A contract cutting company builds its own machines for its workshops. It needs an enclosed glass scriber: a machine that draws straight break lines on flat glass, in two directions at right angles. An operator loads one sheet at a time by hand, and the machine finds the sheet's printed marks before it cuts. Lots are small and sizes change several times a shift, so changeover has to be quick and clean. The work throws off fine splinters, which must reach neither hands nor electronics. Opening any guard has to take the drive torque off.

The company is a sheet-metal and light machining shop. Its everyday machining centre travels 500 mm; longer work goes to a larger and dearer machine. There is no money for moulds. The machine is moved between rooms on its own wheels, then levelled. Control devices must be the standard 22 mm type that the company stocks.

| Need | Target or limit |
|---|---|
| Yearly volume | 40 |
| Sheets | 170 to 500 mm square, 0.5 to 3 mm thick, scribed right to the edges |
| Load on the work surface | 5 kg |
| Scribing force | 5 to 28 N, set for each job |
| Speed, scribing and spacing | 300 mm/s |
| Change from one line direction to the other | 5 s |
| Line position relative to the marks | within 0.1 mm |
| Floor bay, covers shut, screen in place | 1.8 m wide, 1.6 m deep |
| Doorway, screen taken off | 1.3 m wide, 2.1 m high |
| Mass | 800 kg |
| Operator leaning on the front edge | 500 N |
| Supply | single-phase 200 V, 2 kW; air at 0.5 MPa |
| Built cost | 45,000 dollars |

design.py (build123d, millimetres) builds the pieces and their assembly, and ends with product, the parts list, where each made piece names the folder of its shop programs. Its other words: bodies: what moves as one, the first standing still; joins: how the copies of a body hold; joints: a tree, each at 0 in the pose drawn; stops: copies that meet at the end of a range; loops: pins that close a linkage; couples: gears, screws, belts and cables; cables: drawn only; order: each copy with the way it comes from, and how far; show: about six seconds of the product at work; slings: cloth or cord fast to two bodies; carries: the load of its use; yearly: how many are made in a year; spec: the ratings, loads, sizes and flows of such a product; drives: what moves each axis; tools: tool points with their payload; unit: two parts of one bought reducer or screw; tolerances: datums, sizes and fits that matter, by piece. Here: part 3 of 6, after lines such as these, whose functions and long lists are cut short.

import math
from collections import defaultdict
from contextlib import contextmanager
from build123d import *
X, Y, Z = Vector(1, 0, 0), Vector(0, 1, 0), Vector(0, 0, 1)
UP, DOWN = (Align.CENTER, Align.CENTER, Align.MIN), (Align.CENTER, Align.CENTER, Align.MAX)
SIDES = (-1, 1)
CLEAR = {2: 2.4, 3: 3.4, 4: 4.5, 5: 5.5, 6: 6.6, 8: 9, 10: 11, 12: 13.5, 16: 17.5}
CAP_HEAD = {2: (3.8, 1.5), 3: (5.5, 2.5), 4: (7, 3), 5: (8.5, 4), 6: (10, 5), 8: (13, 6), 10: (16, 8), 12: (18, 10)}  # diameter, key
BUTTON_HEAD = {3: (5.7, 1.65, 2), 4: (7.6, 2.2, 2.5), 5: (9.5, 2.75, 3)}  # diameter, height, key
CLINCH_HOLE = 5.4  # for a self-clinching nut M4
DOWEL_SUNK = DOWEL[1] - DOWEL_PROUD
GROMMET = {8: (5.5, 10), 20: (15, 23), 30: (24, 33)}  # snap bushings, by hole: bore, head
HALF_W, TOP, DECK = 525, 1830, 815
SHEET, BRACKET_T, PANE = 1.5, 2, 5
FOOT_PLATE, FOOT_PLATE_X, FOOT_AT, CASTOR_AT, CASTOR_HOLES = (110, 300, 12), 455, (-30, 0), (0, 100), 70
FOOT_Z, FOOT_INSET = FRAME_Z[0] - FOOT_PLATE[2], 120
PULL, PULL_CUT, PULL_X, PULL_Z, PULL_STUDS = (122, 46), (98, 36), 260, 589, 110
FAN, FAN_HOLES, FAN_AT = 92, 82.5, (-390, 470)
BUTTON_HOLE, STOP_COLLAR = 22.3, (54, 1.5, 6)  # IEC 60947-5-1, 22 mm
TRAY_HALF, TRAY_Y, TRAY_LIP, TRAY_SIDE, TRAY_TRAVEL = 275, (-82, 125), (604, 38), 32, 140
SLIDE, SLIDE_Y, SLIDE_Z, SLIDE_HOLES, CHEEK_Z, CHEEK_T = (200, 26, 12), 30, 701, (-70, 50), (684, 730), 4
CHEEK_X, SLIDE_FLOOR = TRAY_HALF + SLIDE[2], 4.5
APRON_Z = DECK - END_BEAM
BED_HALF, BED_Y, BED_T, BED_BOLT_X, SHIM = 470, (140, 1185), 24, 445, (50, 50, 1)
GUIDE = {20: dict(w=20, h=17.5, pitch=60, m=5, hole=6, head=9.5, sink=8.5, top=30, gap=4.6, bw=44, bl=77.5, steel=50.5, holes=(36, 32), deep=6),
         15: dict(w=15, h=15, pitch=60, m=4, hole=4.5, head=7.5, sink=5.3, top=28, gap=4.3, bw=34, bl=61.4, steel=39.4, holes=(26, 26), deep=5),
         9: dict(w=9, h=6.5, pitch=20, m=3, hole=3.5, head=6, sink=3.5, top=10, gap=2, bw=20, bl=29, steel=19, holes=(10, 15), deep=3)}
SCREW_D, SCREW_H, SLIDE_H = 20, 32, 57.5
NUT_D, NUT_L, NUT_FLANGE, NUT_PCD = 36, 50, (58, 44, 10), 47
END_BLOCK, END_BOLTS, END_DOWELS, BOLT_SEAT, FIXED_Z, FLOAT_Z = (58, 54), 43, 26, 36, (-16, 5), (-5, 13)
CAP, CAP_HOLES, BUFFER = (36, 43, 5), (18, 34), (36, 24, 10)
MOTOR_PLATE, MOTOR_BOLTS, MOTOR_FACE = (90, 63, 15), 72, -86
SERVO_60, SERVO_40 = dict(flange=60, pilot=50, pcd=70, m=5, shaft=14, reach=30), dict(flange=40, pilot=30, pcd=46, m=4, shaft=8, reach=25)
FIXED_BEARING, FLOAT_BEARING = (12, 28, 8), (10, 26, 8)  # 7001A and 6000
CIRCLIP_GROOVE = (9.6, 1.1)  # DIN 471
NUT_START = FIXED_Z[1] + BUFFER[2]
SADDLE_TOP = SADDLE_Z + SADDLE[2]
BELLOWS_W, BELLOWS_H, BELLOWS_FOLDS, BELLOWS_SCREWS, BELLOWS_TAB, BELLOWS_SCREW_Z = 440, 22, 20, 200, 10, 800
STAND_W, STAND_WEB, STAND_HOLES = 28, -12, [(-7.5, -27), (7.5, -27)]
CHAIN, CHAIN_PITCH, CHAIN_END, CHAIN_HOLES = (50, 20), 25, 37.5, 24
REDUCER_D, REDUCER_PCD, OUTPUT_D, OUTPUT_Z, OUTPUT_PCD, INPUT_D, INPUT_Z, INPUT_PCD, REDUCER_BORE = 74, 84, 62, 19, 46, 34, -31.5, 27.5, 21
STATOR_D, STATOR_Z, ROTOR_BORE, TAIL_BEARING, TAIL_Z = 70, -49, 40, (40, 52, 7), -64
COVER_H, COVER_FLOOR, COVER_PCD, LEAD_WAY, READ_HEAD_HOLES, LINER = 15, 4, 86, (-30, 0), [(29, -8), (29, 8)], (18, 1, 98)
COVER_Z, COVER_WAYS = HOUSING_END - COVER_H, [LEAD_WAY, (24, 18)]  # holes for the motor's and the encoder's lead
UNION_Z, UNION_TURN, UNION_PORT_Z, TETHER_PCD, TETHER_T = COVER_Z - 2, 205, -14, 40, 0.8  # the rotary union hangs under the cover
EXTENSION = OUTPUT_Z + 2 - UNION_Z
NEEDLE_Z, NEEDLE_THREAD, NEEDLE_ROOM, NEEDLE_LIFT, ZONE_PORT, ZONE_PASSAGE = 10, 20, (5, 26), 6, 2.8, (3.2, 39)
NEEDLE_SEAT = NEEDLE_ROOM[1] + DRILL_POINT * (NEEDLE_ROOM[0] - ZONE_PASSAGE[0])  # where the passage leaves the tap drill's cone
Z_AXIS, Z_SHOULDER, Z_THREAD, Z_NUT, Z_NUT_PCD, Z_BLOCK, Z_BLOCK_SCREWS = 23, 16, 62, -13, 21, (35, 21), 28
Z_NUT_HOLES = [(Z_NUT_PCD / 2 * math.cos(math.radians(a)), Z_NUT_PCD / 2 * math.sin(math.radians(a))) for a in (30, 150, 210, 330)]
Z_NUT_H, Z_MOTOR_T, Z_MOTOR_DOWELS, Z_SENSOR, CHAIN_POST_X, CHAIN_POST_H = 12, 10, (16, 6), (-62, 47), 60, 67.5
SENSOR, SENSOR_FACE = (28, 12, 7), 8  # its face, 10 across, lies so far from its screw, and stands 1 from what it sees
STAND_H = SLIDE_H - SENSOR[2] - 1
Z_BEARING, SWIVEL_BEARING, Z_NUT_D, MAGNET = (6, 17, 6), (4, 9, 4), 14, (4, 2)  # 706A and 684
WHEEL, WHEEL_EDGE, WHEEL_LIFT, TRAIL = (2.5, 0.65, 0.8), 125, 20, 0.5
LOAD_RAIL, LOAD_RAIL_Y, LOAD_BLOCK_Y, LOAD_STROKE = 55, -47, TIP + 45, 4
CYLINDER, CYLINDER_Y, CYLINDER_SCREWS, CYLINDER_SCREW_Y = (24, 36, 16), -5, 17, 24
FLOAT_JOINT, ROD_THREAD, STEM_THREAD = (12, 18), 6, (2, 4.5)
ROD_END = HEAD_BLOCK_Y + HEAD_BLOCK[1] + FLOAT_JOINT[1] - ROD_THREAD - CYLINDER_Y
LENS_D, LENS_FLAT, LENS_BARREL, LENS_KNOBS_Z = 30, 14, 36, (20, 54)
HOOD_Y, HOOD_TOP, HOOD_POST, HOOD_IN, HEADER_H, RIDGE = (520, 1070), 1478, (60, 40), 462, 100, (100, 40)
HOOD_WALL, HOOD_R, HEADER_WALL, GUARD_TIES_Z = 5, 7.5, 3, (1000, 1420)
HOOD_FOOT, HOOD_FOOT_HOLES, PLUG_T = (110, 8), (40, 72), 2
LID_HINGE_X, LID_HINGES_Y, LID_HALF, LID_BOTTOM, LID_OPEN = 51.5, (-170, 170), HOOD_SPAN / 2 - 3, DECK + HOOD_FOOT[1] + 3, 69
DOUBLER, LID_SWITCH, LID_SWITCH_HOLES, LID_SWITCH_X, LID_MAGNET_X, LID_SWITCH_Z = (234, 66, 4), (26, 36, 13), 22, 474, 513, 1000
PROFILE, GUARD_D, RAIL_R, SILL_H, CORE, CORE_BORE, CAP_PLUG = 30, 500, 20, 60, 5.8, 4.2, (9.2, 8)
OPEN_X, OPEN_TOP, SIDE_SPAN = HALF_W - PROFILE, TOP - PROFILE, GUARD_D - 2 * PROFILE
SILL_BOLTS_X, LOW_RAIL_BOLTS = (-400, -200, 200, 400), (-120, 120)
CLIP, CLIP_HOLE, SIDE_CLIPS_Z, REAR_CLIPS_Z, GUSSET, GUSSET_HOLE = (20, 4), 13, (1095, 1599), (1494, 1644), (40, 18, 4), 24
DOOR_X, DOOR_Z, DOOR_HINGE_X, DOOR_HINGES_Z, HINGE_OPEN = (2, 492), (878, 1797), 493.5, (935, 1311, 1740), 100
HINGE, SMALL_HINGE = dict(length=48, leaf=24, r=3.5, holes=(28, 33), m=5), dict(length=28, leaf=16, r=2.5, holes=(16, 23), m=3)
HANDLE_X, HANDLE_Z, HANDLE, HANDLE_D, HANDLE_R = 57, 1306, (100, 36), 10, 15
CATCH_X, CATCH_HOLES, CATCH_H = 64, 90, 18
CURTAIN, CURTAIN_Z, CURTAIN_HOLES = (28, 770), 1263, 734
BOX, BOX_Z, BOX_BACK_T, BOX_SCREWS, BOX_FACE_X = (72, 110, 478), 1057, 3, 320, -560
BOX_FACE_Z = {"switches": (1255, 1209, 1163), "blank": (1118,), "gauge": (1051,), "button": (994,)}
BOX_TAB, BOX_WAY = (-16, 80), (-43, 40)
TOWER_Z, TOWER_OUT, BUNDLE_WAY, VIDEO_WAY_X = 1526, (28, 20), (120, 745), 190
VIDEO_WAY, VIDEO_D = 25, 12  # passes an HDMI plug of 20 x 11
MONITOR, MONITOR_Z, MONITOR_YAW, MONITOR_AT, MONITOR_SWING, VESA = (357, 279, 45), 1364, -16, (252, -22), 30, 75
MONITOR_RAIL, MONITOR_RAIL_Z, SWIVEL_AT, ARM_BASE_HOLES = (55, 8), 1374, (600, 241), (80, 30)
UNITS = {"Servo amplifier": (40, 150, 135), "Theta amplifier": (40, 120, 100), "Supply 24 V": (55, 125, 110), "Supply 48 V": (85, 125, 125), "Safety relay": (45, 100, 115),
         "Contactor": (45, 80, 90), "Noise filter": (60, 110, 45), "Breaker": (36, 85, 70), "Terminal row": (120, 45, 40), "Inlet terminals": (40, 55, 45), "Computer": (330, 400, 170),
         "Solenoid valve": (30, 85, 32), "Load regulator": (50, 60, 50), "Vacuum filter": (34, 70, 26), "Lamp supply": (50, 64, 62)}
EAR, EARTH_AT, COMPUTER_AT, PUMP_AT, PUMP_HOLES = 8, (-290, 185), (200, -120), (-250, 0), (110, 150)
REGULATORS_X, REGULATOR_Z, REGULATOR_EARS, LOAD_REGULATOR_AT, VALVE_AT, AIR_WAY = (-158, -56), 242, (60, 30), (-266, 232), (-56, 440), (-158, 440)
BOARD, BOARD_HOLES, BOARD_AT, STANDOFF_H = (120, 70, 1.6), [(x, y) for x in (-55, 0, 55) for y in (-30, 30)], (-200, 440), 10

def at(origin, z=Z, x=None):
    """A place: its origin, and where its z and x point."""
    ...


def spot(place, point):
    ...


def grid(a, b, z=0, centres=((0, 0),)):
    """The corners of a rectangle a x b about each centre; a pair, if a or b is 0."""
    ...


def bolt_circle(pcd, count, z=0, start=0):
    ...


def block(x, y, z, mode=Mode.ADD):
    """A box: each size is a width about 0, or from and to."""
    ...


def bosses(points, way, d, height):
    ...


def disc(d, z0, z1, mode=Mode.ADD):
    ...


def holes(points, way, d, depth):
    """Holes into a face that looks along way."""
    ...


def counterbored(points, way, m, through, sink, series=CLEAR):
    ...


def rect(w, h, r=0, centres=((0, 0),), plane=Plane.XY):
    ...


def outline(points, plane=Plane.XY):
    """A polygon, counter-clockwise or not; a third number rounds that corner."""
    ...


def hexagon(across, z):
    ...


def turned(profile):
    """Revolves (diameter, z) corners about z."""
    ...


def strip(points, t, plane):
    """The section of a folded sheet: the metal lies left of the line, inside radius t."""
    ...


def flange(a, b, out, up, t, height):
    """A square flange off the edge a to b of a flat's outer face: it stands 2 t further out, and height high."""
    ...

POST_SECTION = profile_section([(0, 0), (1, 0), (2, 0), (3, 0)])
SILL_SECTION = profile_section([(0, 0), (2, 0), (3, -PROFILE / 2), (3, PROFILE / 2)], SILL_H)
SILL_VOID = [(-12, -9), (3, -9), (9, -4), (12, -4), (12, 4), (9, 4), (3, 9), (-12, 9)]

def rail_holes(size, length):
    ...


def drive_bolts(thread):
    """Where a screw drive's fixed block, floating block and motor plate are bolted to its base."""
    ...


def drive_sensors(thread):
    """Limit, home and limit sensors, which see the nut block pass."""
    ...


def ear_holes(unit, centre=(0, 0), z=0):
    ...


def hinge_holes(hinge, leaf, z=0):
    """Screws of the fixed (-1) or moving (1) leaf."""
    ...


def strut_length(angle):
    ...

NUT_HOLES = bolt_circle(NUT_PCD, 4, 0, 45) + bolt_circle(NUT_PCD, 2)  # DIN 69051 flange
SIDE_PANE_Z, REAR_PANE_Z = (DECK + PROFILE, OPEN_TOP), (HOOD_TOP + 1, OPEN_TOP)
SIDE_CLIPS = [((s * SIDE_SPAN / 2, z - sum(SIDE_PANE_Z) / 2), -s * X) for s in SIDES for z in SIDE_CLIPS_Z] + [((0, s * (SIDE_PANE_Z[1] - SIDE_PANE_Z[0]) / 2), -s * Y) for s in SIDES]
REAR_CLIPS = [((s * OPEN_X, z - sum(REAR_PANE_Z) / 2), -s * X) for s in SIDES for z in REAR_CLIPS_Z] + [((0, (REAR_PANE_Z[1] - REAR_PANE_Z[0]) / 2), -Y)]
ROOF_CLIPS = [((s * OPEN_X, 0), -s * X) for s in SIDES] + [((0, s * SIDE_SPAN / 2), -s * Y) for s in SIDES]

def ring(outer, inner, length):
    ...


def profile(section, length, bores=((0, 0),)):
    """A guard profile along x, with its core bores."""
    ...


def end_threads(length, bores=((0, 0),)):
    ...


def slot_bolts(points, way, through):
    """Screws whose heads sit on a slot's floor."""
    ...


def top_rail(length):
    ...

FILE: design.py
def make_short_rail():
    return top_rail(SIDE_SPAN)


def make_low_rail():
    with BuildPart() as rail:
        profile(POST_SECTION, SIDE_SPAN)
        end_threads(SIDE_SPAN)
        slot_bolts([(x, 0, PROFILE / 2) for x in LOW_RAIL_BOLTS], Z, PROFILE)
    return rail.part


def make_sill():
    with BuildPart() as sill:
        profile(SILL_SECTION, 2 * OPEN_X, [(0, s * PROFILE / 2) for s in SIDES])
        extrude(outline(SILL_VOID, Plane.YZ), OPEN_X, both=True, mode=Mode.SUBTRACT)
        end_threads(2 * OPEN_X, [(0, PROFILE / 2)])
        slot_bolts([(x, 0, SILL_H / 2) for x in SILL_BOLTS_X], Z, SILL_H)
    return sill.part

def make_pane_clip():
    leg, t = CLIP
    with BuildPart() as clip:
        extrude(outline([(0, 0), (leg, 0), (leg, t), (t, t), (t, leg), (0, leg)], Plane.XZ), leg / 2, both=True)
        holes([(0, 0, PROFILE / 2 - PANE)], -X, CLEAR[5], t)
        holes([(CLIP_HOLE, 0, 0)], -Z, 4, t)
    return clip.part


def pane(w, h, clips):
    """A pane with 1 mm of room all round in its opening."""
    with BuildPart() as sheet:
        extrude(rect(w - 2, h - 2, 2), PANE / 2, both=True)
        holes([Vector(*p, PANE / 2) + way * CLIP_HOLE for p, way in clips], Z, 5.2, PANE)
    return sheet.part


def make_side_pane():
    return pane(SIDE_SPAN, SIDE_PANE_Z[1] - SIDE_PANE_Z[0], SIDE_CLIPS)


def make_rear_pane():
    return pane(2 * OPEN_X, REAR_PANE_Z[1] - REAR_PANE_Z[0], REAR_CLIPS)


def make_roof_pane():
    return pane(2 * OPEN_X, SIDE_SPAN, ROOF_CLIPS)


def make_door():
    middle = sum(DOOR_Z) / 2
    with BuildPart() as door:
        extrude(rect(DOOR_X[1] - DOOR_X[0], DOOR_Z[1] - DOOR_Z[0], 2, [(sum(DOOR_X) / 2, 0)], Plane.XZ), PANE / 2, both=True)
        holes([(DOOR_HINGE_X - dx, PANE / 2, z + dz - middle) for z in DOOR_HINGES_Z for dz, dx, _ in hinge_holes(HINGE, 1)], Y, CLEAR[5], PANE)
        holes([(HANDLE_X, PANE / 2, HANDLE_Z + s * HANDLE[0] / 2 - middle) for s in SIDES], Y, CLEAR[5], PANE)
    return door.part


def make_door_handle():
    span, height = HANDLE
    with BuildPart() as handle:
        with BuildLine():
            FilletPolyline((-span / 2, 0, 0), (-span / 2, 0, height), (span / 2, 0, height), (span / 2, 0, 0), radius=HANDLE_R)
        with BuildSketch():
            with Locations((-span / 2, 0)):
                Circle(HANDLE_D / 2)
        sweep()
        holes(grid(span, 0), -Z, 5, 10)
    return handle.part


def make_strike_plate():
    with BuildPart() as plate:
        extrude(rect(44, 14, 2), BRACKET_T)
    return plate.part


def make_side_box():
    w, deep, high = BOX
    half = high / 2 - 2 * SHEET
    with BuildPart() as box:
        extrude(strip([(0, deep), (-w, deep), (-w, 0), (0, 0)], SHEET, Plane.XY), half, both=True)
        for s in SIDES:
            flange((-w, 4, s * half), (-w, deep - 4, s * half), s * Z, X, SHEET, w)
            holes([(*BOX_TAB, s * high / 2)], s * Z, CLEAR[4], SHEET)
            holes([(*BOX_WAY, s * high / 2)], s * Z, 30, SHEET)
        holes([(BOX_FACE_X + HALF_W, 0, z - BOX_Z) for row in BOX_FACE_Z.values() for z in row], -Y, BUTTON_HOLE, SHEET)
    return box.part


def make_side_box_back():
    half = BOX[2] / 2 - SHEET
    with BuildPart() as back:
        extrude(strip([(-23, -half), (0, -half), (0, half), (-23, half)], BOX_BACK_T, Plane.XZ.offset(4 - BOX[1])), BOX[1] - 8)
        holes([(0, PROFILE / 2, s * BOX_SCREWS / 2) for s in SIDES], X, CLEAR[5], BOX_BACK_T)
        holes([(0, PROFILE + CLIP_HOLE, SIDE_CLIPS_Z[0] - BOX_Z)], X, 12, BOX_BACK_T)  # clears a pane screw
        for s in SIDES:
            holes([(*BOX_TAB, s * half)], s * Z, CLINCH_HOLE, BOX_BACK_T)
    return back.part


def make_monitor_rail():
    w, t = MONITOR_RAIL
    with BuildPart() as rail:
        extrude(rect(GUARD_D - 4, w, 3), t)
        holes(grid(GUARD_D - PROFILE, 30, t), Z, CLEAR[5], t)
        holes(grid(*ARM_BASE_HOLES, t, [(SWIVEL_AT[1] - GUARD_D / 2, 0)]), Z, 5, t)
    return rail.part


def make_interface_board():
    with BuildPart() as board:
        extrude(rect(*BOARD[:2]), BOARD[2])
        holes(BOARD_HOLES, -Z, 3.2, BOARD[2])
    return board.part


# ---------------------------------------------------------------- bought: fasteners and bearings

def make_screw(m, length):
    """ISO 4762."""
    head, key = CAP_HEAD[m]
    with BuildPart() as screw:
        disc(m, -length, 0)
        disc(head, 0, m)
        extrude(hexagon(key, m), -m / 2, mode=Mode.SUBTRACT)
    return screw.part


def make_button_screw(m, length):
    """ISO 7380."""
    head, high, key = BUTTON_HEAD[m]
    with BuildPart() as screw:
        turned([(0, -length), (m, -length), (m, 0), (head, 0), (head, 0.2 * high), (0.5 * head, high), (0, high)])
        extrude(hexagon(key, high), -0.6 * high, mode=Mode.SUBTRACT)
    return screw.part


def make_set_screw():
    with BuildPart() as screw:
        disc(4, -8, 0)
        extrude(hexagon(2, 0), -2, mode=Mode.SUBTRACT)
    return screw.part


def make_stem_screw():
    with BuildPart() as screw:
        turned([(0, -3.7), (2, -3.7), (2, 0), (5, 0), (5, 0.3), (CAP_HEAD[2][0], 0.3), (CAP_HEAD[2][0], 2.3), (0, 2.3)])
        extrude(hexagon(CAP_HEAD[2][1], 2.3), -1, mode=Mode.SUBTRACT)
    return screw.part


def knurl(d, z0, z1):
    holes(bolt_circle(d + 0.4, round(1.2 * d), z1), Z, 1.2, z1 - z0)


def make_thumb_screw():
    """DIN 464 M5 x 20."""
    with BuildPart() as screw:
        turned([(0, -20), (5, -20), (5, 0), (10, 0), (10, 7.5), (20, 7.5), (20, 11.5), (0, 11.5)])
        knurl(20, 7.5, 11.5)
    return screw.part


def make_needle_screw():
    """The 90 degree point shuts on the passage's rim."""
    flat = ZONE_PASSAGE[0] / 2
    tip, shoulder, head = NEEDLE_SEAT + flat / 2 - NEEDLE_LIFT, NEEDLE_THREAD - NEEDLE_LIFT - 1, -NEEDLE_LIFT - 1
    with BuildPart() as screw:
        turned([(0, head - 4), (10, head - 4), (10, head), (6, head), (6, shoulder), (flat + 3, shoulder), (flat + 3, tip - 1.5), (flat, tip), (0, tip)])
        knurl(10, head - 4, head)
    return screw.part


def make_shoulder_screw():
    with BuildPart() as screw:
        turned([(0, -11), (6, -11), (6, 0), (8, 0), (8, 10.3), (13, 10.3), (13, 15.8), (0, 15.8)])
        extrude(hexagon(4, 15.8), -3, mode=Mode.SUBTRACT)
    return screw.part


def make_nut(m, across, height):
    with BuildPart() as nut:
        extrude(hexagon(across, 0), height)
        disc(m, 0, height, Mode.SUBTRACT)
    return nut.part


def make_lock_nut(m, across, height):
    with BuildPart() as nut:
        add(make_nut(m, across, height))
        holes([(0, across / 2, height / 2)], Y, 3, 1)  # its set screw presses a copper pad on the thread
    return nut.part


def make_clinch_nut():
    with BuildPart() as nut:
        turned([(4, -0.9), (CLINCH_HOLE, -0.9), (CLINCH_HOLE, 0), (7.9, 0), (7.9, 2), (4, 2)])
    return nut.part


def make_circlip():
    with BuildPart() as clip:
        bosses([(0, 0.36, 0)], Z, 12.5, 1)
        block(8.4, (-8.1, -2.9), (0, 1))
        disc(16.2, 0, 1, Mode.INTERSECT)
        disc(CIRCLIP_GROOVE[0], 0, 1, Mode.SUBTRACT)
        block(2.4, (-9, 0), (0, 1), Mode.SUBTRACT)
        holes(grid(5.4, 0, 1, [(0, -6)]), Z, 1.5, 1)
    return clip.part


def make_bed_shim():
    with BuildPart() as shim:
        extrude(rect(*SHIM[:2], 3), SHIM[2])
        extrude(rect(13, SHIM[1], 6, [(0, SHIM[1] / 2 - 6.5)]), SHIM[2], mode=Mode.SUBTRACT)
    return shim.part


def make_pin(d, length):
    with BuildPart() as pin:
        disc(d, 0, length)
    return pin.part


def make_insert():
    with BuildPart() as insert:
        turned([(5, -8), (6, -8), (6, 0), (5, 0)])
    return insert.part


def make_slot_nut():
    """For slot 6; z = 0 is the profile's face, x runs along the slot."""
    half = [(2.95, -2.1), (2.95, -3), (5.3, -3), (5.3, -6.2), (3.5, -8)]
    with BuildPart() as nut:
        extrude(outline(half + [(-y, z) for y, z in half[::-1]], Plane.YZ), 6, both=True)
        disc(5, -8, 0, Mode.SUBTRACT)
    return nut.part


def make_standoff():
    with BuildPart() as standoff:
        extrude(hexagon(5.5, 0), STANDOFF_H)
        disc(3, -5, 0)
        disc(3, 2, STANDOFF_H, Mode.SUBTRACT)
    return standoff.part


def make_earth_stud():
    with BuildPart() as stud:
        extrude(hexagon(10, 0), 8)
        disc(5, -8, 14)
    return stud.part


def make_weld_stud():
    with BuildPart() as stud:
        turned([(0, 0), (13, 0), (13, 1), (10, 1), (10, 2.5), (5, 2.5), (5, 12), (0, 12)])  # the flange is masked, and is the contact face
        extrude(hexagon(8, 2.5), 4.7)
    return stud.part


def make_inner_ring(bore, outer, width):
    return ring(bore + 0.32 * (outer - bore), bore, width)


def make_outer_ring(bore, outer, width):
    """With the balls and shields, which stand back from the faces."""
    inner, land = bore + 0.32 * (outer - bore) + 0.1, outer - 0.3 * (outer - bore)
    with BuildPart() as race:
        turned([(land, 0), (outer, 0), (outer, width), (land, width), (land, width - 0.3), (inner, width - 0.3), (inner, 0.3), (land, 0.3)])
    return race.part


def make_o_ring():
    with BuildPart() as seal:
        Torus(8, 1)
    return seal.part


# ---------------------------------------------------------------- bought: guides and drives

def rail_section(size, play=0):
    w, h = GUIDE[size]["w"] / 2 + play, GUIDE[size]["h"]
    waist = w - 0.13 * GUIDE[size]["w"]
    half = [(w, 0), (w, 0.45 * h), (waist, 0.58 * h), (waist, 0.68 * h), (w, 0.8 * h), (w, h + play)]
    return outline(half + [(-y, z) for y, z in half[::-1]], Plane.YZ)


def make_guide_rail(size, length):
    g = GUIDE[size]
    points = [(x, 0, g["h"]) for x in rail_holes(size, length)]
    with BuildPart() as rail:
        extrude(rail_section(size), length / 2, both=True)
        holes(points, Z, g["hole"], g["h"])
        holes(points, Z, g["head"], g["sink"])
    return rail.part


def make_guide_block(size):
    g = GUIDE[size]
    with BuildPart() as carriage:
        block(g["steel"], g["bw"], (g["gap"], g["top"]))
        block(g["bl"], g["bw"] - 1, (g["gap"], g["top"] - 0.6))  # end caps with wipers
        extrude(rail_section(size, 0.05), g["bl"], both=True, mode=Mode.SUBTRACT)
        holes(grid(*g["holes"], g["top"]), Z, g["m"], g["deep"])
    return carriage.part


def make_ball_screw(thread):
    (groove, wide), seat = CIRCLIP_GROOVE, thread + FLOAT_BEARING[2]
    with BuildPart() as screw:
        turned([(0, -51), (10, -51), (10, -36), (12, -36), (12, 0), (SCREW_D, 0), (SCREW_D, thread), (10, thread),
                (10, seat), (groove, seat), (groove, seat + wide), (10, seat + wide), (10, seat + 3), (0, seat + 3)])
    return screw.part


def make_ball_nut():
    across, flats, t = NUT_FLANGE
    with BuildPart() as nut:
        disc(across, 0, t)
        block(across, flats, (0, t), Mode.INTERSECT)
        disc(NUT_D - 0.03, t, NUT_L)
        holes(NUT_HOLES, -Z, CLEAR[6], t)
        disc(SCREW_D + 0.4, 0, NUT_L, Mode.SUBTRACT)
    return nut.part


def make_z_screw():
    with BuildPart() as screw:
        turned([(0, -Z_THREAD), (8, -Z_THREAD), (8, 0), (6, 0), (6, 24), (4, 24), (4, 32), (0, 32)])
    return screw.part


def make_z_nut():
    with BuildPart() as nut:
        disc(27, -4, 0)
        block(27, 18, (-4, 0), Mode.INTERSECT)
        disc(Z_NUT_D - 0.03, 0, Z_NUT_H)
        holes([(*p, 0) for p in Z_NUT_HOLES], Z, CLEAR[3], 4)
        disc(8.4, -4, Z_NUT_H, Mode.SUBTRACT)
    return nut.part


def make_coupling(outer, length, screw, motor):
    a, b = 0.42 * length, 0.58 * length
    with BuildPart() as coupling:
        turned([(screw, 0), (outer, 0), (outer, a), (outer - 4, a), (outer - 4, b), (outer, b), (outer, length), (motor, length), (motor, length / 2), (screw, length / 2)])
        holes([(0.35 * outer, outer / 2, z) for z in (a / 2, length - a / 2)], Y, 0.16 * outer, 0.35 * outer)  # the clamp screws' seats
    return coupling.part


def make_servo_case(servo, length):
    w = servo["flange"]
    with BuildPart() as case:
        extrude(rect(w, w, 3), 22 - length)
        extrude(rect(0.38 * w, 0.38 * w, 3, grid(w, w), Plane.XY.offset(-6)), -length, mode=Mode.SUBTRACT)
        disc(w - 6, -length, 22 - length)  # encoder
        disc(servo["pilot"] - 0.03, 0, 2.5)
        block((-w / 2 - 10, -w / 2 + 6), 16, (26 - length, 46 - length))  # power socket
        block((-w / 2 - 10, -w / 2 + 6), 14, (3 - length, 19 - length))  # encoder socket
        holes(bolt_circle(servo["pcd"], 4, 0, 45), Z, CLEAR[servo["m"]], 6)
        disc(servo["shaft"] + 0.1, -30, 3, Mode.SUBTRACT)
        disc(w / 2 + 0.2, -30.1, -9.9, Mode.SUBTRACT)
    return case.part


def make_servo_rotor(servo):
    with BuildPart() as rotor:
        disc(servo["shaft"], -10, servo["reach"])
        disc(servo["flange"] / 2, -30, -10)
    return rotor.part


def make_reducer_housing():
    with BuildPart() as case:
        turned([(26.2, -25.5), (REDUCER_D - 0.03, -25.5), (REDUCER_D - 0.03, 0), (95, 0), (95, 8), (REDUCER_D, 8), (REDUCER_D, OUTPUT_Z - 3), (OUTPUT_D + 0.1, OUTPUT_Z - 3), (OUTPUT_D + 0.1, 2), (26.2, 2)])
        holes(bolt_circle(REDUCER_PCD, 12, 8), Z, 3.5, 8)
    return case.part


def make_reducer_output():
    with BuildPart() as output:
        turned([(26.9, 2.1), (OUTPUT_D - 0.03, 2.1), (OUTPUT_D - 0.03, OUTPUT_Z), (26.9, OUTPUT_Z)])
        holes(bolt_circle(OUTPUT_PCD, 8, OUTPUT_Z), Z, 4, 6)
    return output.part


def make_wave_generator():
    with BuildPart() as shaft:
        turned([(REDUCER_BORE, INPUT_Z), (INPUT_D - 0.03, INPUT_Z), (INPUT_D - 0.03, -25.6), (26, -25.6), (26, OUTPUT_Z + 1), (REDUCER_BORE, OUTPUT_Z + 1)])
        holes(bolt_circle(INPUT_PCD, 6, INPUT_Z), -Z, 3, 4.5)
    return shaft.part


def make_theta_stator():
    with BuildPart() as stator:
        turned([(53, -5), (66, -5), (66, 0), (STATOR_D - 0.05, 0), (STATOR_D - 0.05, 10), (66, 10), (66, 17.5), (53, 17.5), (53, 10), (51, 10), (51, 0), (53, 0)])
    return stator.part


def make_read_head():
    with BuildPart() as head:
        block((24.5, 33.5), 22, (0, 7))
        holes([(*p, 7) for p in READ_HEAD_HOLES], Z, CLEAR[2], 7)
    return head.part


def make_vacuum_fitting():
    """A rigid extension, which turns with the hub."""
    with BuildPart() as fitting:
        turned([(10, -EXTENSION), (13, -EXTENSION), (13, 0), (10, 0), (10, 6.5), (6, 6.5), (6, 8 - EXTENSION), (10, 8 - EXTENSION)])
        extrude(hexagon(6.1, 6.5), -10, mode=Mode.SUBTRACT)
    return fitting.part


def make_union_spindle():
    with BuildPart() as spindle:
        extrude(hexagon(12, 0), -4)
        disc(10, -9, 6.5)
        disc(6, -9, 6.5, Mode.SUBTRACT)
    return spindle.part


def make_rotary_union():
    """The elbow that stands still; a springy tether takes its seal's torque off the tube."""
    top = COVER_Z - UNION_Z - TETHER_T
    half = [(14, -6), (14, top), (TETHER_PCD / 2 + 4, top)]
    with BuildPart() as union:
        extrude(strip([(-y, z) for y, z in half[::-1]] + half, TETHER_T, Plane.YZ), 4, both=True)
        disc(16, -22, -4.5)
        bosses([(0, 0, UNION_PORT_Z)], X, 14, 26)
        disc(10.1, -9.1, -4.5, Mode.SUBTRACT)
        disc(7, UNION_PORT_Z - 4, -9, Mode.SUBTRACT)
        for d, depth in ((8, 14), (6, 26)):
            holes([(26, 0, UNION_PORT_Z)], X, d, depth)
        holes(grid(0, TETHER_PCD, top), -Z, CLEAR[3], TETHER_T)
    return union.part


def make_cylinder_body():
    w, length, t = CYLINDER
    with BuildPart() as body:
        extrude(rect(w, t, 2), length)
        disc(4.1, 0, 8, Mode.SUBTRACT)
        disc(10, 8, 14 + LOAD_STROKE, Mode.SUBTRACT)
        holes(grid(CYLINDER_SCREWS, 0, CYLINDER_SCREW_Y, [(0, -t / 2)]), -Y, CLEAR[3], t)
        disc(8, length, length + 10)  # push-in port for 4 mm tube
        disc(2.5, 14, length + 10, Mode.SUBTRACT)
    return body.part


def make_cylinder_rod():
    with BuildPart() as rod:
        disc(4, ROD_END, 8)
        disc(9.94, 8, 14)
    return rod.part


def make_floating_joint():
    d, length = FLOAT_JOINT
    with BuildPart() as joint:
        disc(4, -ROD_THREAD, 0)
        extrude(hexagon(7, 0), length)
        disc(d, 3, length - 5)
        holes([(0, 0, length)], Z, 4, ROD_THREAD + 2)
    return joint.part


def make_scribing_wheel():
    d, t, bore = WHEEL
    flank = d - t / math.tan(math.radians(WHEEL_EDGE / 2))
    with BuildPart() as wheel:
        turned([(bore, -t / 2), (flank, -t / 2), (d, 0), (flank, t / 2), (bore, t / 2)])
    return wheel.part


def make_drag_chain(length, rise=0):
    """Links from the screwed one at x = 0, and with a rise the bend after them."""
    w, h = CHAIN
    links = range(0, int(length) - 7, CHAIN_PITCH)
    with BuildPart() as chain:
        for wide, high, mode in ((w, h, Mode.ADD), (w - 6, h - 4, Mode.SUBTRACT)):
            section = rect(wide, high, 0, [(0, h / 2)], Plane.YZ.offset(length))
            extrude(section, -length - CHAIN_PITCH / 2, mode=mode)
            if rise:
                revolve(section, Axis((length, 0, (h + rise) / 2), -Y), 180, mode=mode)
        extrude(rect(14, w - 6, 0, [(x, 0) for x in links], Plane.XY.offset(h)), -2, mode=Mode.SUBTRACT)
        extrude(rect(4, w, 0, [(x - 4.5, 0) for x in links[1:]], Plane.XY.offset(h)), -12, mode=Mode.SUBTRACT)
        holes(grid(0, CHAIN_HOLES, 2), Z, CLEAR[4], 2)
    return chain.part


def make_bellows(length):
    """Pleated way cover from the saddle's edge (y = 0) to a frame beam. A PVC stiffener in each pleat slides on the trays' ledges and on the apron."""
    step = (length - 4) / (2 * BELLOWS_FOLDS)
    pleats = [(2 + k * step, 1 + BELLOWS_H * (k % 2)) for k in range(2 * BELLOWS_FOLDS + 1)]
    rise = 0.6 * math.hypot(step, BELLOWS_H) / step
    top = BELLOWS_SCREW_Z - SADDLE_TOP
    with BuildPart() as cover:
        extrude(outline(pleats + [(y, z + rise) for y, z in pleats[::-1]], Plane.YZ), BELLOWS_W / 2, both=True)
        extrude(rect(BELLOWS_W, 1, 0, [(0, y) for y, _ in pleats[1::2]], Plane.XY.offset(1 + BELLOWS_H)), APRON_Z - SADDLE_TOP - 1 - BELLOWS_H)
        block(BELLOWS_W, (-2 * BELLOWS_TAB, 0), (0, 2))
        block(BELLOWS_W, (0, 2), (0, 8))
        block(BELLOWS_W, (length - 2, length), (0, top + 7))
        holes(grid(BELLOWS_SCREWS, 0, 2, [(0, -BELLOWS_TAB)]), Z, CLEAR[4], 2)
        holes(grid(BELLOWS_SCREWS, 0, top, [(0, length)]), Y, CLEAR[4], 2)
    return cover.part


# ---------------------------------------------------------------- bought: fittings

def make_castor_fork():
    with BuildPart() as fork:
        extrude(rect(90, 90, 8, plane=Plane.XY.offset(FOOT_Z)), -5)
        disc(66, FOOT_Z - 16, FOOT_Z - 5)
        extrude(outline([(-24, FOOT_Z - 15), (24, FOOT_Z - 15), (32, 20, 6), (10, 20, 6)], Plane.YZ), 22, both=True)
        block(36, 100, (0, FOOT_Z - 16), Mode.SUBTRACT)
        bosses([(-24, 20, 30)], X, 10, 48)
        holes(grid(CASTOR_HOLES, CASTOR_HOLES, FOOT_Z), Z, CLEAR[8], 5)
    return fork.part


def make_levelling_foot():
    with BuildPart() as foot:
        turned([(0, 0), (60, 0), (60, 6), (26, 16), (16, 16), (16, 120), (0, 120)])
        extrude(hexagon(22, 16), 10)
    return foot.part


def make_recessed_pull():
    with BuildPart() as pull:
        extrude(rect(*PULL, 3), 3)
        extrude(rect(PULL_CUT[0] - 1, PULL_CUT[1] - 1, 2), -18)
        loft([rect(PULL[0] - 8, PULL[1] - 8, 2, plane=Plane.XY.offset(3)), rect(94, 31, 2, plane=Plane.XY.offset(0.8))], mode=Mode.SUBTRACT)
        loft([rect(94, 31, 2, plane=Plane.XY.offset(0.8)), rect(80, 18, 2, [(0, -4)], Plane.XY.offset(-6))], mode=Mode.SUBTRACT)
        extrude(rect(78, 17, 6, [(0, -4)], Plane.XY.offset(-6)), -10.5, mode=Mode.SUBTRACT)
        bosses(grid(PULL_STUDS, 0), -Z, 3, 7)
    return pull.part


def make_slide_channel():
    length, w, t = SLIDE
    with BuildPart() as channel:
        block(length, w, (0, t - 1))
        block(length, w - 6, (SLIDE_FLOOR, t - 3), Mode.SUBTRACT)
        block(length, w - 12, (SLIDE_FLOOR, t), Mode.SUBTRACT)
        for s in SIDES:  # the runner's stop lugs travel in these
            block((length / 2 - 12 - TRAY_TRAVEL, length / 2 - 6), (s * 5, s * 9), (2, SLIDE_FLOOR), Mode.SUBTRACT)
        holes([(x, 0, 0) for x in SLIDE_HOLES], -Z, 4, SLIDE_FLOOR)
    return channel.part


def make_slide_runner():
    length, w, t = SLIDE
    with BuildPart() as runner:
        block(length, w - 6.2, (SLIDE_FLOOR + 0.1, t - 3.1))
        block(length, w - 13, (SLIDE_FLOOR + 0.1, t))
        for s in SIDES:
            block((length / 2 - 12, length / 2 - 6), (s * 5.5, s * 8.5), (2.5, SLIDE_FLOOR + 0.1))
        holes([(x, 0, t) for x in SLIDE_HOLES], Z, 4, t)
    return runner.part


def make_keyboard():
    keys = [(-205 + 19 * i + 8 * (i > 14) + 8 * (i > 17), -52 + 19 * j + 8 * (j > 4)) for i in range(22) for j in range(6) if not (14 < i < 18 and j == 2)]
    with BuildPart() as keyboard:
        extrude(rect(446, 146, 8), 28)
        with Locations(*[(x, y, 28) for x, y in keys]):
            Box(15, 15, 9, align=UP)
    return keyboard.part


def make_mouse():
    with BuildPart() as mouse:
        extrude(rect(58, 104, 26), 36)
        fillet(mouse.edges().group_by(Axis.Z)[-1], 20)
    return mouse.part


def panel_neck(depth):
    """The M22 x 1.5 neck of a panel device, and its body behind."""
    disc(22, -12, 0)
    disc(19, -depth, -12)


def make_push_button():
    with BuildPart() as button:
        panel_neck(28)
        turned([(0, 0), (28, 0), (28, 4), (23, 6), (22, 4), (21, 7), (0, 8)])
    return button.part


def make_stop_button():
    with BuildPart() as button:
        panel_neck(45)
        turned([(0, 0), (29.5, 0), (29.5, 3), (20, 3), (20, 7), (40, 7), (40, 13), (32, 17), (0, 18)])
    return button.part


def make_stop_collar():
    d, t, high = STOP_COLLAR
    with BuildPart() as collar:
        turned([(BUTTON_HOLE, 0), (d, 0), (d, high), (d - 3, high), (d - 6, t), (BUTTON_HOLE, t)])
    return collar.part


def make_strap_socket():
    with BuildPart() as socket:
        turned([(0, -16), (8, -16), (8, 0), (18, 0), (18, 3), (15, 5), (8, 5), (8, 6), (4, 6), (4, -10), (0, -10)])
    return socket.part


def make_joystick():
    with BuildPart() as stick:
        panel_neck(45)
        turned([(0, 0), (34, 0), (34, 4), (24, 6), (20, 14), (6, 20), (6, 34), (10, 42), (12, 52), (8, 57), (0, 58)])
    return stick.part


def make_pressure_switch(display=True):
    with BuildPart() as switch:
        panel_neck(32 if display else 14)
        extrude(rect(31, 31, 2), 7 if display else 2)
        if display:
            extrude(rect(24, 16, 1, [(0, 3)], Plane.XY.offset(7)), -1, mode=Mode.SUBTRACT)
            bosses([(x, -10, 7) for x in (-8, 0, 8)], Z, 4, 1)
    return switch.part


def make_display(w, h, t):
    with BuildPart() as glass:
        extrude(rect(w, h, 1), t)
    return glass.part


def dial(d, z):
    """A gauge's sunk face and hand."""
    disc(d - 5, z - 2, z, Mode.SUBTRACT)
    with Locations(Pos(0, 0, z - 2) * Rot(0, 0, 40)):
        Box(0.6 * d, 1.2, 1, align=UP)
        Cylinder(2, 1.5, align=UP)


def make_panel_gauge():
    with BuildPart() as gauge:
        panel_neck(26)
        disc(29, 0, 9)
        dial(29, 9)
    return gauge.part


def make_main_switch():
    with BuildPart() as switch:
        panel_neck(50)
        extrude(rect(64, 64, 6), 6)
        disc(44, 6, 14)
        block(10, 52, (14, 30))
    return switch.part


def make_bulkhead(bore):
    with BuildPart() as gland:
        panel_neck(16)
        extrude(hexagon(27, 0), 6)
        disc(22, 6, 24)
        disc(bore, -16, 24, Mode.SUBTRACT)
    return gland.part


def make_grommet(hole, wall):
    """A nylon snap bushing: four barbed fingers catch behind the wall."""
    (bore, head), tip = GROMMET[hole], -wall - 5
    with BuildPart() as sleeve:
        turned([(bore, tip), (hole - 1.2, tip), (hole + 0.8, -wall), (hole - 0.1, -wall), (hole - 0.1, 0), (head, 0), (head, 1.5), (bore + 1, 1.5), (bore, 1)])
        block(head, 1, (tip, 0), Mode.SUBTRACT)
        block(1, head, (tip, 0), Mode.SUBTRACT)
    return sleeve.part


def make_video_grommet():
    """Slit down one side, to go round a cable that has its plugs on."""
    bore, head, lip, under = VIDEO_D + 0.5, VIDEO_WAY + 3, VIDEO_WAY + 1.4, -HEADER_WALL
    with BuildPart() as grommet:
        turned([(bore, under - 1.5), (lip, under - 1.5), (lip, under), (VIDEO_WAY, under), (VIDEO_WAY, 0), (head, 0), (head, 2), (bore, 2)])
        block((-head, 0), 0.5, head, Mode.SUBTRACT)
    return grommet.part


def make_fan():
    with BuildPart() as fan:
        extrude(rect(FAN, FAN, 5), 25)
        disc(FAN - 4, 0, 25, Mode.SUBTRACT)
        disc(34, 1, 23)
        block(FAN, 4, (1, 4))
        with Locations(*[Rot(0, 0, 360 * k / 7) * Pos(28, 0, 14) * Rot(35, 0, 0) for k in range(7)]):
            Box(27, 17, 1.2)
        holes(grid(FAN_HOLES, FAN_HOLES), -Z, 4, 25)
    return fan.part


def make_unit(name):
    """A cased electrical or air unit with two ears, vent grooves and a socket at each end of its face."""
    w, h, d = UNITS[name]
    with BuildPart() as unit:
        extrude(rect(w, h, 2), d - 6)
        extrude(rect(min(w - 6, 60), h + 4 * EAR, 3), 2)
        extrude(rect(0.7 * w, 0.2 * h, 1, grid(0, 0.6 * h), Plane.XY.offset(d - 6)), 6)
        extrude(rect(0.6 * w, 0.03 * h, 0, [(0, 0.07 * h * k) for k in range(-2, 3)], Plane.XY.offset(d - 6)), -1.5, mode=Mode.SUBTRACT)
        holes(ear_holes(name, z=2), Z, CLEAR[4], 2)
    return unit.part


def make_lamp_supply():
    front = -UNITS["Lamp supply"][0] / 2
    with BuildPart() as supply:
        add(make_unit("Lamp supply"))
        bosses([(front, 0, 44)], -X, 14, 10)  # dimmer knob
        bosses([(front, 0, 20)], -X, 14, 4)  # lamp socket
    return supply.part


def make_load_regulator():
    _, h, d = UNITS["Load regulator"]
    with BuildPart() as regulator:
        add(make_unit("Load regulator"))
        bosses([(0, 0.3 * h, d - 6)], Z, 16, 14)  # exhaust silencer
    return regulator.part


def make_vacuum_pump():
    with BuildPart() as pump:
        extrude(rect(PUMP_HOLES[0] + 20, PUMP_HOLES[1] + 20, 8), 4)
        bosses(grid(60, 120, 4), Z, 24, 16)  # rubber mounts
        block(84, 150, (20, 45))
        bosses([(0, -110, 80)], Y, 100, 220)
        extrude(rect(76, 60, 10, grid(0, 150), Plane.XY.offset(100)), 60)
        holes(grid(*PUMP_HOLES, 4), Z, CLEAR[4], 4)
    return pump.part


def make_regulator(gauge, bowl):
    with BuildPart() as regulator:
        extrude(rect(40, 40, 4), 42)
        extrude(rect(REGULATOR_EARS[0] + 14, 30, 3, [(0, REGULATOR_EARS[1] - 5)]), 2)
        bosses([(0, 20, 22)], Y, 30, 42)  # knob
        bosses([(-30, 0, 22)], X, 14, 60)  # ports
        if bowl:
            bosses([(0, -20, 22)], -Y, 34, bowl)
        if gauge:
            disc(gauge, 42, 60)
            dial(gauge, 60)
        holes(grid(REGULATOR_EARS[0], 0, 2, [(0, REGULATOR_EARS[1])]), Z, CLEAR[4], 2)
    return regulator.part


def make_camera_lens():
    with BuildPart() as lens:  # C-mount at the top
        turned([(0, -18), (24, -18), (24, -20), (LENS_D - 0.04, -20), (LENS_D - 0.04, 0), (LENS_BARREL, 0), (LENS_BARREL, 60), (33, 62), (33, 84),
                (LENS_BARREL, 86), (LENS_BARREL, 104), (28, 110), (28, 126), (0, 126)])
        block(LENS_D, (-LENS_D, -LENS_FLAT), (-20, 0), Mode.SUBTRACT)  # the set screw bears here, and clocks the image
        knurl(33, 64, 82)  # focusing ring
        bosses([(0, 14, 40)], Y, 16, 26)  # coaxial lamp
    return lens.part


def make_lens_knob():
    """Locks the focus or the iris."""
    with BuildPart() as knob:
        turned([(0, 0), (5, 0), (5, 7), (12, 7), (12, 18), (0, 18)])
        knurl(12, 7, 18)
    return knob.part


def make_camera():
    with BuildPart() as camera:
        extrude(rect(29, 29, 2), 30)
        disc(13, 30, 58)
    return camera.part


def make_ioniser():
    with BuildPart() as nozzle:
        turned([(0, -100), (8, -100), (14, -92), (14, -80), (20, -78), (20, -16), (28, -16), (28, 0), (5, 0), (5, 8), (0, 8)])
    return nozzle.part


def make_fixed_leaf(hinge):
    """The knuckle lies along x; lugs on it stop the door."""
    length, r = hinge["length"], hinge["r"]
    on_leaf = lambda s: tuple(Vector(s, -r).rotate(Axis.Z, HINGE_OPEN) + Y * r)[:2]
    with BuildPart() as leaf:
        block(length, (-hinge["leaf"], 0), (0, 2))
        bosses([(-length / 2, 0, r)], X, 2 * r, length)
        extrude(outline([(-r - 3, 1), (0, 1), on_leaf(r - 1), on_leaf(r + 5)], Plane.YZ), length / 2, both=True)
        block(length / 2 + 0.2, (-r - 3.2, 2 * r), (0, 4 * r + 4), Mode.SUBTRACT)
        bosses([(-length / 2, 0, r)], X, r, length)
        holes(hinge_holes(hinge, -1), -Z, CLEAR[hinge["m"]], 2)
    return leaf.part


def make_moving_leaf(hinge):
    length, r = hinge["length"], hinge["r"]
    with BuildPart() as leaf:
        block(length, (r + 5.5, hinge["leaf"]), (0, 2))
        block(length / 2, (0, r + 6), (0, 2))
        bosses([(-length / 4, 0, r)], X, 2 * r, length / 2)
        holes([(length / 2, 0, r)], X, r + 0.1, length)
        holes(hinge_holes(hinge, 1), -Z, CLEAR[hinge["m"]], 2)
    return leaf.part


def strut_eye(z):
    bosses([(0, -4.9, z)], Y, 16, 9.8)
    holes([(0, 5, z)], Y, 8.1, 10)


def make_strut_tube():
    """z runs from the rod's eye to the tube's, with the lid shut."""
    shut = strut_length(0)
    piston = shut - 130
    with BuildPart() as tube:
        disc(18, shut - 262, shut - 20)
        disc(8, shut - 20, shut - 6)
        strut_eye(shut)
        disc(8.1, shut - 262, piston, Mode.SUBTRACT)
        disc(15, piston - (strut_length(LID_OPEN) - shut), shut - 30, Mode.SUBTRACT)
    return tube.part


def make_strut_rod():
    piston = strut_length(0) - 130
    with BuildPart() as rod:
        disc(8, 6, piston)
        disc(14.9, piston, piston + 10)
        strut_eye(0)
    return rod.part

def make_tube_plug():
    w, d = HOOD_POST
    with BuildPart() as plug:
        extrude(rect(w, d, HOOD_R), PLUG_T)
        extrude(rect(w - 2 * HOOD_WALL, d - 2 * HOOD_WALL, HOOD_R - HOOD_WALL), -12)
        extrude(rect(w - 14, d - 14, 1), -12, mode=Mode.SUBTRACT)
    return plug.part


def make_lid_bumper():
    with BuildPart() as bumper:
        turned([(0, -3), (13.4, -3), (16, 0), (0, 0)])
    return bumper.part


def make_corner_cap():
    half = PROFILE / 2
    section = [(half, -half), (half, half), (-half, half, RAIL_R), (-half, -half)]
    with BuildPart() as cap:
        extrude(outline(section, Plane.YZ), half, both=True)
        extrude(outline(section, Plane.XZ), half, both=True, mode=Mode.INTERSECT)
        for way in (-X, -Y, Z):  # a screw into the end of each profile
            holes([way * half], way, 5.6, PROFILE)
            holes([way * half], way, CAP_PLUG[0], PROFILE - 5)
    return cap.part


def make_gusset():
    leg, w, t = GUSSET
    with BuildPart() as gusset:
        extrude(outline([(0, 0), (leg, 0), (leg, t), (t, leg), (0, leg)], Plane.XZ), w / 2, both=True)
        block((t, leg), w - 5, (t, leg), Mode.SUBTRACT)
        holes([(GUSSET_HOLE, 0, 0)], -Z, CLEAR[5], t)
        holes([(0, 0, GUSSET_HOLE)], -X, CLEAR[5], t)
    return gusset.part


def make_door_catch():
    with BuildPart() as catch:
        extrude(rect(CATCH_HOLES + 22, 16, 3), 4)
        extrude(outline([(-36, 4), (36, 4), (22, 10), (22, CATCH_H), (-22, CATCH_H), (-22, 10)], Plane.XZ), 8, both=True)
        holes(grid(CATCH_HOLES, 0), -Z, CLEAR[5], 4)
    return catch.part


def make_lid_switch():
    """The switch, or its coded magnet; the active face looks along x."""
    w, h, t = LID_SWITCH
    with BuildPart() as switch:
        extrude(rect(w, h, 2, [(w / 2 - 8, 0)]), t)
        counterbored(grid(0, LID_SWITCH_HOLES, t), Z, 4, t, t - 4.5)
    return switch.part


def make_light_curtain():
    """Its ears lie on z = 0 about the post's slot; the lenses look along +y."""
    w, length = CURTAIN
    with BuildPart() as bar:
        extrude(rect(w, w, 4, [(18 + w / 2, 4 + w / 2)], Plane.YZ), length / 2, both=True)
        extrude(rect(20, 52, 2, grid(CURTAIN_HOLES, 0, 0, [(0, 17)])), 4)
        extrude(rect(22, 10, 2, [(40 * k, 4 + w / 2) for k in range(-9, 10)], Plane.XZ.offset(-18 - w)), 1.5, mode=Mode.SUBTRACT)
        holes(grid(CURTAIN_HOLES, 0), -Z, CLEAR[5], 4)
    return bar.part


def make_tower_pole():
    with BuildPart() as pole:
        turned([(0, -16), (14, -16), (20, -10), (20, 10), (12, 12), (12, 76), (28, 82), (30, 104), (0, 104)])
        block((-12, TOWER_OUT[0]), 24, 4)
        block((TOWER_OUT[0] - 4, TOWER_OUT[0]), (0, TOWER_OUT[1] + 10), 34)
        holes([(*TOWER_OUT, s * 9) for s in SIDES], X, CLEAR[5], 4)
    return pole.part


def make_tower_lens():
    with BuildPart() as lens:
        turned([(0, 0), (30, 0), (30, 19), (27, 22), (0, 22)])
    return lens.part


def make_arm_base():
    back = HALF_W + MONITOR_RAIL[1] - SWIVEL_AT[0]
    with BuildPart() as base:
        extrude(rect(102, 121, 4, plane=Plane.YZ.offset(back)), 5)
        for s in SIDES:
            extrude(outline([(back, -22), (22, -22, 20), (22, 22, 20), (back, 22)], Plane.XY.offset(s * 50)), s * 10)
        disc(16, -50, 50)
        bosses([(-15, 0, -50)], Z, 5, 4)  # stop pin
        holes([(back, y, z) for y, z, _ in grid(*ARM_BASE_HOLES)], -X, CLEAR[5], 5)
    return base.part


def make_arm_head():
    x, back, z = MONITOR_AT[0], MONITOR_AT[1] + MONITOR[2], MONITOR_Z - MONITOR_RAIL_Z
    with BuildPart() as head:
        disc(44, -50, 50)
        extrude(outline([(0, -10), (30, -10), (66, back + 4), (100, back + 4), (100, back + 22), (56, back + 22), (0, 14)]), 49, both=True)
        block((100, x + 20), (back + 4, back + 22), (z - 22, z + 22))
        extrude(rect(VESA + 20, VESA + 20, 6, [(x, z)], Plane.XZ.offset(-back)), -4)
        holes([(px, back, pz) for px, pz, _ in grid(VESA, VESA, 0, [(x, z)])], -Y, CLEAR[4], 4)  # VESA 75
        disc(16.1, -50, 50, Mode.SUBTRACT)
        with BuildSketch(Plane.XY.offset(-50)):
            with BuildLine(mode=Mode.PRIVATE):
                track = CenterArc((0, 0), 15, 180 - MONITOR_YAW - MONITOR_SWING, 2 * MONITOR_SWING)
            SlotArc(track, 5.04)
        extrude(amount=5, mode=Mode.SUBTRACT)
    return head.part


def make_monitor():
    """The face is z = 0."""
    w, h, t = MONITOR
    with BuildPart() as monitor:
        extrude(rect(w, h, 6), -26)
        loft([rect(w, h, 6, plane=Plane.XY.offset(-26)), rect(w - 80, h - 70, 6, plane=Plane.XY.offset(-t))])
        extrude(rect(w - 42, h - 40, 1), -4, mode=Mode.SUBTRACT)
        holes(grid(VESA, VESA, -t), -Z, 4, 8)
    return monitor.part


def make_axis_sensor():
    with BuildPart() as sensor:
        extrude(rect(*SENSOR[:2], 1), SENSOR[2])
        counterbored([(0, 0, SENSOR[2])], Z, 3, SENSOR[2], 4)
    return sensor.part


# ---------------------------------------------------------------- where each copy stands, in the order of assembly

PLACES, BODIES, BONDS, SCREWS, GROMMETS = defaultdict(list), defaultdict(list), defaultdict(list), {}, {}
ORDER, JOINS, JOINTS, LOOPS, SLOTS, CABLES = [], [], [], [], [], []
benches = [ORDER]


def heading(place, way):
    return spot(place, way) - place.position


def copies(piece, places, body="frame"):
    names = []
    for place in places if isinstance(places, list) else [places]:
        PLACES[piece].append(place)
        names.append(f"{piece}-{len(PLACES[piece])}")
    BODIES[body] += names
    return names


def put(names, way=Z, travel=200):
    """One step; way is a direction, or a list of moves from the place outward."""
    benches[-1].append({"put": names, "path": way} if isinstance(way, list) else {"put": names, "from": way, "travel": travel})
    return names


def fit(piece, places, way=Z, body="frame", travel=200):
    return put(copies(piece, places, body), way, travel)


@contextmanager
def aside(name, way=Z, travel=200):
    """Builds a group on the bench, then puts it in."""
    benches.append([])
    yield
    steps = benches.pop()
    steps[0] = {"put": steps[0]["put"]}
    benches[-1].append({"group": name, "steps": steps})
    put(["@" + name], way, travel)


def join(how, first, second):
    """Joins in pairs, or each of the first to the one second."""
    JOINS.extend([a, b, how] for a, b in zip(first, second * len(first) if len(second) == 1 else second))


def joint(name, kind, on, moves, origin, axis, span=None, **more):
    JOINTS.append({"name": name, "type": kind, "on": on, "moves": moves, "at": origin, "axis": axis, **({"range": span} if span else {}), **more})


def screws(m, length, place, points, way=Z, body="frame", kind="Screw", travel=0, then=()):
    """Those of the axes and of the pump go in with medium thread locker."""
    name = f"{kind} M{m}x{length}"
    SCREWS[name] = (kind, m, length)
    out, travel = heading(place, way), travel or length + 30
    return fit(name, [place * at(p, way) for p in points], [out * travel, *then] if then else out, body, travel)


def buttons(m, length, place, points, way=Z, body="frame", then=()):
    return screws(m, length, place, points, way, body, "Button screw", then=then)


def nuts(m, place, points, way=-Z, body="frame"):
    return fit(f"Nut M{m}", [place * at(p, way) for p in points], heading(place, way), body, 15)


def clinch(sheet, place, points, way=-Z, body="frame"):
    join("press", fit("Clinch nut", [place * at(p, way) for p in points], heading(place, way), body, 8), sheet)


def bond(sheet, point, way, run="cabinet", body="frame"):
    """An earth stud; run names the way that its wire takes."""
    BONDS[run].append(at(point, way))
    join("weld", fit("Weld stud", at(point, way), way, body, 30), sheet)


def dowels(base, place, points, way=Z, body="frame", sunk=DOWEL_SUNK):
    join("press", fit("Dowel 4x16", [place * at(p, way) * Pos(0, 0, -sunk) for p in points], heading(place, way), body, 30), base)


def sensor_on_stand(place, body="frame"):
    fit("Sensor stand", place, body=body)
    buttons(4, 8, place * Pos(0, 0, BRACKET_T), STAND_HOLES, body=body)
    fit("Axis sensor", place * Pos(0, 0, STAND_H), body=body)
    screws(3, 8, place, [(0, 0, STAND_H + 3)], body=body)


def grommet(hole, wall, place, owner, body="frame"):
    name = f"Grommet {hole}x{wall}"
    GROMMETS[name] = (hole, wall)
    join("snap", fit(name, place, heading(place, Z), body, 15), owner)  # it is folded to go in, and springs open


def bearing(name, place, way, outer_body, inner_body, travel=100):
    outer, inner = copies(f"{name} outer ring", place, outer_body), copies(f"{name} inner ring", place, inner_body)
    put(outer + inner, way, travel)
    return outer, inner


def unit(name, place, centre):
    here = place * Pos(*centre)
    fit(name, here, heading(place, Z), travel=60)
    buttons(4, 8, here, ear_holes(name, z=2))


def device(piece, place, panel, depth, out=None, extra=()):
    """A 22 mm panel device and its nut."""
    way = heading(place, Z)
    join("glue", extra, put(copies(piece, place) + list(extra), way, 70)[:1])  # a display comes built into its switch
    fit("Panel nut", place * at((0, 0, -panel), -Z), [-way * depth, out * 90] if out else -way, travel=depth + 5)


def slotted(piece, place, length, way):
    """A guard profile, with the slot nuts of all that is later screwed to it slid in from its end."""
    with aside(f"{piece} {len(PLACES[piece]) + 1} with nuts", way):
        fit(piece, place)
        SLOTS.append((place.inverse(), put([], heading(place, X), length)))


def slot_nut(point, way):
    local, names = min(SLOTS, key=lambda s: math.hypot(*tuple(spot(s[0], point))[1:]))
    names += copies("Slot nut", at(point, way, heading(local.inverse(), X)))


def slot_screws(thickness, place, points, way=Z):
    for p in points:
        slot_nut(spot(place, Vector(p) - way * thickness), heading(place, way))
    buttons(5, (thickness + 8) // 2 * 2, place, points, way)


def guide(name, size, length, place, screw, blocks, base, body):
    g = GUIDE[size]
    fit(f"{name} rail", place, heading(place, Z), base)
    screws(g["m"], screw, place, [(x, 0, g["h"] - g["sink"]) for x in rail_holes(size, length)], body=base)
    fit(f"{name} guide block", [place * Pos(x, 0, 0) for x in blocks], heading(place, X), body, length / 2 - min(blocks) + g["bl"])


def servo(name, place, size, length, base, body):
    put(copies(f"{name} motor", place, base) + (rotor := copies(f"{name} motor rotor", place, body)), heading(place, -Z), 60)
    screws(size["m"], length, place, bolt_circle(size["pcd"], 4, -6, 45), -Z, base)
    return rotor


def screw_drive(name, place, thread, nut, slide, motor_turn):
    body, along, up = f"{name} screw", heading(place, Z), heading(place, Y)
    z = lambda value: place * Pos(0, 0, value)
    for p in drive_sensors(thread):
        fit("Axis sensor", place * at(p, Y, Z), up)
    screws(3, 8, place * Pos(0, 3, 0), drive_sensors(thread), Y)
    with aside(f"{name} screw set", up):
        put((screw := copies(f"{name} ball screw", place, body)) + copies(f"{name} ball nut", z(nut), slide))
        fit("Nut block", z(nut + NUT_FLANGE[2]), along, slide, thread)
        screws(6, 20, z(nut), NUT_HOLES, -Z, slide)
        near = fit("Buffer", z(FIXED_Z[1]), -along)
        join("glue", near, fit("Fixed block", place, -along))
        for k in (1, 2):
            join("press", bearing("Bearing 7001", z(-8 * k), -along, "frame", body)[1], screw)
        fit("Screw collar", z(-23), -along, body)
        fit("Lock nut M12", z(-31), -along, body)
        fit("Bearing cap", z(FIXED_Z[0] - CAP[2]), -along)
        screws(4, 12, z(FIXED_Z[0] - CAP[2]), grid(*CAP_HOLES), -Z)  # tightened crosswise to 0.8 N m
        far = fit("Buffer", z(thread - NUT_START), along)
        join("glue", far, fit("Floating block", z(thread), along))
        join("press", bearing("Bearing 6000", z(thread), along, "frame", body)[1], screw)
        join("snap", fit("Circlip", z(thread + FLOAT_BEARING[2] + 0.05), along, body, 30), screw)
    fit("Motor plate", z(MOTOR_FACE), up)
    screws(6, 45, place * Pos(0, BOLT_SEAT, 0), drive_bolts(thread), Y)
    coupling = fit("Coupling", z(-37) * at((0, 0, 0), -Z), -along, body, 60)
    join("clamp", screw + servo(name, z(MOTOR_FACE) * Rot(0, 0, motor_turn), SERVO_60, 16, "frame", body), coupling)
    joint(body, "hinge", "frame", body, place.position, along)


@contextmanager
def drag_chain(name, place, sizes, screw, body):
    """Lays the chain, and screws its moving end to the bracket that is fitted meanwhile."""
    _, moving, rise = sizes
    end = place * Pos(moving, 0, rise)
    fit(f"{name} drag chain", place)
    buttons(4, screw, place, grid(0, CHAIN_HOLES, 2))
    yield
    fit("Drag chain end", end, body=body)
    buttons(4, 8, end, grid(0, CHAIN_HOLES, 2), body=body)
